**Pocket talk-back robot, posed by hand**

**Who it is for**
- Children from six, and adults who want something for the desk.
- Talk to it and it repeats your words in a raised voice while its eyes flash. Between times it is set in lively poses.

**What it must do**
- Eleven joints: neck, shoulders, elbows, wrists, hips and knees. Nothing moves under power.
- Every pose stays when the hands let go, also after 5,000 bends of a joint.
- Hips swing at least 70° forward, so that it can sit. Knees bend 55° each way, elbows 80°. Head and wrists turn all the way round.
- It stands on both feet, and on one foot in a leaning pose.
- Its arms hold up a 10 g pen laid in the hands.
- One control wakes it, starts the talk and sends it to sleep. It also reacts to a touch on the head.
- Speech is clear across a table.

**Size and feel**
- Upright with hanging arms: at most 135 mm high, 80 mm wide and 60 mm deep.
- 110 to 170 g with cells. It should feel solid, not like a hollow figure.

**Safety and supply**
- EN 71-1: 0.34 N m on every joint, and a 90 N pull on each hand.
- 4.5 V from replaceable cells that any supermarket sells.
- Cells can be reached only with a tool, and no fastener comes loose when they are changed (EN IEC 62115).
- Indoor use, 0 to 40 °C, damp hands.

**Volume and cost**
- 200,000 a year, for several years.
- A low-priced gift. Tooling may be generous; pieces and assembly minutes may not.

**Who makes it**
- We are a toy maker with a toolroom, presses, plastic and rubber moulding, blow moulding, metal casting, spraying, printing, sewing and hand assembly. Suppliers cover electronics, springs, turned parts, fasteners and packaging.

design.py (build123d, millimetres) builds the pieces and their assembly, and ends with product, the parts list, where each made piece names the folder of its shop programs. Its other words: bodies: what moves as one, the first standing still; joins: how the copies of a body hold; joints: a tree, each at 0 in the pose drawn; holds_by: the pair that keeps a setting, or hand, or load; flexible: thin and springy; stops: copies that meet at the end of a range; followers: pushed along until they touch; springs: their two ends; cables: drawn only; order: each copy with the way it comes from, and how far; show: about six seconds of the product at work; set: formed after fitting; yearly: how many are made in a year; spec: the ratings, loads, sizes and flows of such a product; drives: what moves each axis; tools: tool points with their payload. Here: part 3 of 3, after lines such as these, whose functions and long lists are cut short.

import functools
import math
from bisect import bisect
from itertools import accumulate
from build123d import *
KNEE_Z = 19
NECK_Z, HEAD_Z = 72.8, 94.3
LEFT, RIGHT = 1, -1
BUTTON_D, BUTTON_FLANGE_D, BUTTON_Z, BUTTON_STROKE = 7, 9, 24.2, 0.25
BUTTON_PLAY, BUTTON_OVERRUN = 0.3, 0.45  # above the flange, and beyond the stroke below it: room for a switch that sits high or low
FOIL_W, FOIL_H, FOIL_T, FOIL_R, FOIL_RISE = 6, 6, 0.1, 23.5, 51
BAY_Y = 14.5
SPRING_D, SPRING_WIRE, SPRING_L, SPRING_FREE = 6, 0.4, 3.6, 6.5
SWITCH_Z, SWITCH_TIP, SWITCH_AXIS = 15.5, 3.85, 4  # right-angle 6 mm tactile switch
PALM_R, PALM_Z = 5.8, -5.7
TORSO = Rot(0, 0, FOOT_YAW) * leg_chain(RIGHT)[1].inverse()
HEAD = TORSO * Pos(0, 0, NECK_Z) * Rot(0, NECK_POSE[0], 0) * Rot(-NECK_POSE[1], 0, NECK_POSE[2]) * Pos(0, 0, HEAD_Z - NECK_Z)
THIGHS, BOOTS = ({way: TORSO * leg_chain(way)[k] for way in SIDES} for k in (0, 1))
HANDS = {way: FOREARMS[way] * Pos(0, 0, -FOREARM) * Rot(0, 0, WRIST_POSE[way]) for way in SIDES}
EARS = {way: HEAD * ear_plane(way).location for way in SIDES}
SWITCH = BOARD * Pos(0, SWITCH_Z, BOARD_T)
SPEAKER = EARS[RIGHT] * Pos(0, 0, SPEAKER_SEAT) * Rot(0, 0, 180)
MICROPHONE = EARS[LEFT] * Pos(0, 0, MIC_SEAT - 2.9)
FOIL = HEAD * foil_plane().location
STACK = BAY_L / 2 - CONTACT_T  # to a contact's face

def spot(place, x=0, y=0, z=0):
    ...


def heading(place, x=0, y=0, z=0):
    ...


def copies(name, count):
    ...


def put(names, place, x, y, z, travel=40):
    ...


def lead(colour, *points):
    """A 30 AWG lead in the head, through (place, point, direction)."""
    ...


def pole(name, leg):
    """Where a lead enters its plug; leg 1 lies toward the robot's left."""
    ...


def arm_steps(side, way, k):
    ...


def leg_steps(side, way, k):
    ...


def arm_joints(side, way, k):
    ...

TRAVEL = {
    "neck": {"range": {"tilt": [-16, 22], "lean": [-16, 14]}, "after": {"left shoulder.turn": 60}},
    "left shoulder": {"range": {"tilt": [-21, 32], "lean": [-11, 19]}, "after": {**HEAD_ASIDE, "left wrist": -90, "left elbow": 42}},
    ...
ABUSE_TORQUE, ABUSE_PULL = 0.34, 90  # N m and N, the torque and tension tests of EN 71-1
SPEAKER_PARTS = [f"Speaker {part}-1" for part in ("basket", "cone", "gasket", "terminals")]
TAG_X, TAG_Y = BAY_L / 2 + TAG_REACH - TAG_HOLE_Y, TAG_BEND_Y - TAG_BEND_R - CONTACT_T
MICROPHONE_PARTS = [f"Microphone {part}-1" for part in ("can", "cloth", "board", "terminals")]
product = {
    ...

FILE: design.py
    "joints": [
        {"name": "right knee", "type": "hinge", "on": "right boot", "moves": "right thigh", "at": spot(BOOTS[RIGHT], z=KNEE_Z),
         "axis": heading(BOOTS[RIGHT], x=1), "holds_by": ["Knee ring-2", "Thigh-2"], **TRAVEL["right knee"]},
        {"name": "right hip", "type": "ball", "on": "right thigh", "moves": "torso", "at": spot(THIGHS[RIGHT]), "axis": heading(THIGHS[RIGHT], z=1),
         "holds_by": ["Rear hip liner-1", "Thigh-2"], **TRAVEL["right hip"]},
        {"name": "left hip", "type": "ball", "on": "torso", "moves": "left thigh", "at": spot(THIGHS[LEFT]), "axis": heading(THIGHS[LEFT], z=1),
         "holds_by": ["Rear hip liner-1", "Thigh-1"], **TRAVEL["left hip"]},
        {"name": "left knee", "type": "hinge", "on": "left thigh", "moves": "left boot", "at": spot(BOOTS[LEFT], z=KNEE_Z),
         "axis": heading(BOOTS[LEFT], x=1), "holds_by": ["Knee ring-1", "Thigh-1"], **TRAVEL["left knee"]},
        {"name": "neck", "type": "ball", "on": "torso", "moves": "head", "at": spot(TORSO, z=NECK_Z), "axis": heading(TORSO, z=1),
         "holds_by": ["Neck ring-1", "Neck post-1"], **TRAVEL["neck"]},
        *arm_joints("Left", LEFT, 1),
        *arm_joints("Right", RIGHT, 2),
        {"name": "button", "type": "slide", "on": "head", "moves": "button", "at": spot(HEAD, z=BUTTON_Z), "axis": heading(HEAD, z=-1),
         "range": [-BUTTON_PLAY, BUTTON_STROKE], "holds_by": "hand"},
        {"name": "switch", "type": "slide", "on": "head", "moves": "plunger", "at": spot(SWITCH, 0, SWITCH_TIP, SWITCH_AXIS), "axis": heading(HEAD, z=-1),
         "range": [0, BUTTON_STROKE]},
    ],
    "stops": [{"joint": f"{side.lower()} {joint}", "at": end, "between": [f"{side} outer {housing}-1", f"{link}-{k}"]}
              for k, side in enumerate(("Left", "Right"), 1) for joint, housing, link in (("elbow", "forearm", "Upper arm"), ("knee", "boot", "Thigh"))
              for end in TRAVEL[f"{side.lower()} {joint}"]["range"]],
    "drives": [],  # every joint is posed by hand and kept by friction
    "tools": [{"on": f"{side} hand-1", "at": spot(HANDS[way], 0, -4, PALM_Z), "payload_kg": 0.01} for side, way in (("Left", LEFT), ("Right", RIGHT))],
    "springs": [{"copy": "Cell spring-1", "from": ["head", spot(HEAD, -STACK, BAY_Y)], "to": ["head", spot(HEAD, SPRING_L - STACK, BAY_Y)]}],
    "followers": [{"joint": "switch", "between": ["Switch plunger-1", "Button-1"], "toward": -1}],
    # One rail: three LR44 in series give 4.5 V, and reach the board by the red and the black lead (plug 1).
    # A bridge amplifier drives the 32 ohm speaker with no DC in its coil (yellow pair, plug 2): 1.6 V and 0.05 A at a peak, 40 mW,
    # so that with the cells' own 15 ohm the rail stays at 3.4 V or more, and at 2.9 V from part-used cells; both chips work down to 2.5 V.
    # The voice chip biases and hears the microphone (blue pair, plug 3), senses the forehead's foil (green lead, plug 4), and lights the two LEDs, 8 mA each.
    # The switch on the board wakes it and puts it to sleep. Each lead is soldered to its part before that is fitted. No lead crosses a joint,
    # and only the foil's crosses between the shells: its loop lets the face lie beside the open head.
    "cables": [
        lead("red", (HEAD, (TAG_X, TAG_Y, 0), (0, -1, -0.3)), (HEAD, (12, 2, -8), (-0.2, -0.6, -1)), (HEAD, (9, -5, -12), (-0.2, -1, 0)),
             (HEAD, (8, -12, -12), (0, -1, 0.2)), (HEAD, (7.7, -14.5, -9.2), (0, 0, 1)), pole("cells", 1)),
        lead("black", (HEAD, (-TAG_X, TAG_Y, 0), (0, -1, -0.3)), (HEAD, (-9, 1, -8), (0.7, -0.5, -0.6)), (HEAD, (2, -5, -12), (0.6, -1, 0)),
             (HEAD, (5.5, -12, -12), (0.2, -1, 0.2)), (HEAD, (6.3, -14.5, -9.2), (0, 0, 1)), pole("cells", -1)),
        *[lead("yellow", (SPEAKER, (-leg, -6.15, -3.3), (0, 0, -1)), (HEAD, (-15.3, 2, -4.5 + leg), (0, -1, -0.3)), (HEAD, (-15.9, -5, -6.5 + leg), (0, -1, 0)),
               (HEAD, (-15.6, -11.5, -6.5 + leg), (0.2, -1, 0)), (HEAD, (-13.2, -13.6, -6.5 + leg / 2), (1, 0, 0)), pole("speaker", leg))
          for leg in (1, -1)],
        *[lead("blue", (MICROPHONE, (1.1 * leg, 0, -0.2), (0, 0, -1)), (HEAD, (17.5, -1.5, 1 + leg), (-0.5, -0.6, 0.8)), (HEAD, (15.9, -5, 6 + leg), (0, -1, 0.5)),
               (HEAD, (15.4, -10.8, 8 + leg), (-0.2, -1, 0.1)), (HEAD, (13.2, -13, 8.3 + leg / 2), (-1, 0, 0)), pole("microphone", leg))
          for leg in (1, -1)],
        lead("green", (FOIL, (1, 0, FOIL_T), (0, 0, 1)), (HEAD, (2, -16, 9), (0, -0.3, -1)), (HEAD, (2.8, -17, -3), (0, 0, -1)), (HEAD, (0, -17, -6), (-1, 0, 0)),
             (HEAD, (-2.8, -17, -3), (0, 0, 1)), (HEAD, (-3.5, -15.5, 8), (-0.3, 0.2, 1)), pole("touch", 1)),
    ],

    "order": [
        *arm_steps("Left", LEFT, 1), *arm_steps("Right", RIGHT, 2), leg_steps("Left", LEFT, 1), leg_steps("Right", RIGHT, 2),
        {"group": "legs", "steps": [{"put": ["Front hip liner-1"]}, put("@right leg", TORSO, 0, 1, 0, 70), put("@left leg", TORSO, 0, 1, 0, 70),
                                    put("Rear hip liner-1", TORSO, 0, 1, 0)]},
        {"group": "board", "steps": [{"put": ["Main board-1"]}, put(["Switch body-1", "Switch plunger-1"], HEAD, 0, 1, 0),
                                     put([*copies("Eye LED", 2), *copies("Socket", 4)], HEAD, 0, -1, 0)]},
        {"group": "microphone", "steps": [{"put": MICROPHONE_PARTS}, put("Microphone sleeve-1", EARS[LEFT], 0, 0, 1)]},
        {"group": "left ear", "steps": [{"put": ["Ear cap-1"]}, put("@microphone", EARS[LEFT], 0, 0, -1)]},
        {"group": "right ear", "steps": [{"put": ["Ear cap-2"]}, put(SPEAKER_PARTS, EARS[RIGHT], 0, 0, -1)]},
        {"group": "minus contact", "steps": [{"put": ["Cell contact-2"]}, put("Cell spring-1", HEAD, 1, 0, 0)]},
        {"group": "door", "steps": [{"put": ["Battery door-1"]}, put(copies("Door screw", 2), HEAD, 0, 1, 0),
                                    put(copies("Keeper washer", 2), HEAD, 0, -1, 0)]},
        {"group": "face", "steps": [
            {"put": ["Face shell-1"]}, put(["Left lens-1", "Right lens-1"], HEAD, 0, -1, 0), put(["Left eye rim-1", "Right eye rim-1"], HEAD, 0, -1, 0),
            put("Touch foil-1", HEAD, 0, 1, 0)]},
        {"group": "head", "steps": [
            {"put": ["Rear head shell-1"]}, put("Cell contact-1", HEAD, 0, 1, 0), put("@minus contact", HEAD, 0, 1, 0), put("Neck ring-1", HEAD, 0, -1, 0),
            put("@left ear", HEAD, 0, -1, 0), put("@right ear", HEAD, 0, -1, 0), put("@board", HEAD, 0, -1, 0), put(copies("Board screw", 2), HEAD, 0, -1, 0),
            put(copies("Plug", 4), HEAD, 0, -1, 0), put("Button-1", HEAD, 0, -1, 0), put("Neck post-1", HEAD, 0, -1, 0),
            put("@face", HEAD, 0, -1, 0), put(copies("Head screw", 4), HEAD, 0, 1, 0)]},
        {"group": "back", "steps": [{"put": ["Rear torso-1"]}, put(copies("Hip cushion", 2), TORSO, 0, -1, 0)]},
        {"put": ["Front torso-1"]},
        put("@legs", TORSO, 0, 1, 0, 70),
        {"put": ["@left arm"], "path": [[7 * v for v in heading(TORSO, y=1)], [40 * v for v in heading(TORSO, x=1)]]},
        *[put(f"@{group}", TORSO, 0, 1, 0, 70) for group in ("right arm", "head", "back")],
        put(copies("Torso screw", 3), TORSO, 0, 1, 0),
        *[put(f"Cell-{k}", HEAD, 0, 1, 0) for k in (3, 2, 1)],
        put("@door", HEAD, 0, 1, 0),  # its two captive screws are then driven home
    ],
    "show": [
        {"move": {"button": BUTTON_STROKE}, "seconds": 0.3},
        {"move": {"button": 0}, "light": True, "seconds": 0.3},
        {"move": {"neck.turn": -30, "neck.lean": 8, "left elbow": -45, "left wrist": -40}, "light": True, "seconds": 0.8},
        {"move": {"left elbow": 8, "left shoulder.turn": 24, "neck.tilt": 10}, "light": True, "seconds": 0.6},
        {"move": {"left elbow": -45, "left wrist": -90, "right shoulder.turn": -180, "right elbow": -45, "right wrist": 90, "neck.turn": 30, "neck.tilt": 0},
         "light": True, "seconds": 1.1},
        {"move": {"left hip.tilt": 55, "left hip.lean": -15, "left knee": 70, "right hip.turn": -20, "right knee": 6, "left shoulder.turn": 40},
         "light": True, "seconds": 1},
        {"move": {"left knee": 10, "right hip.turn": 20, "right hip.lean": -8, "neck.turn": -20, "right shoulder.turn": -90, "right elbow": 15},
         "light": True, "seconds": 1},
        {"move": dict.fromkeys(["neck.turn", "neck.lean", "left shoulder.turn", "left elbow", "left wrist", "right shoulder.turn", "right elbow", "right wrist",
                                "left hip.tilt", "left hip.lean", "left knee", "right hip.turn", "right hip.lean", "right knee"], 0),
         "light": True, "seconds": 1.1},
    ],
    "spec": {"grams": 135, "volts": 4.5,
             "loads": [{"joint": name, "newton_metres": ABUSE_TORQUE} for name in TRAVEL]
             + [{"on": f"{side} hand-1", "newtons": ABUSE_PULL, "way": heading(HANDS[way], z=-1), "at": spot(HANDS[way], z=PALM_Z)}
                for side, way in (("Left", LEFT), ("Right", RIGHT))]},
}
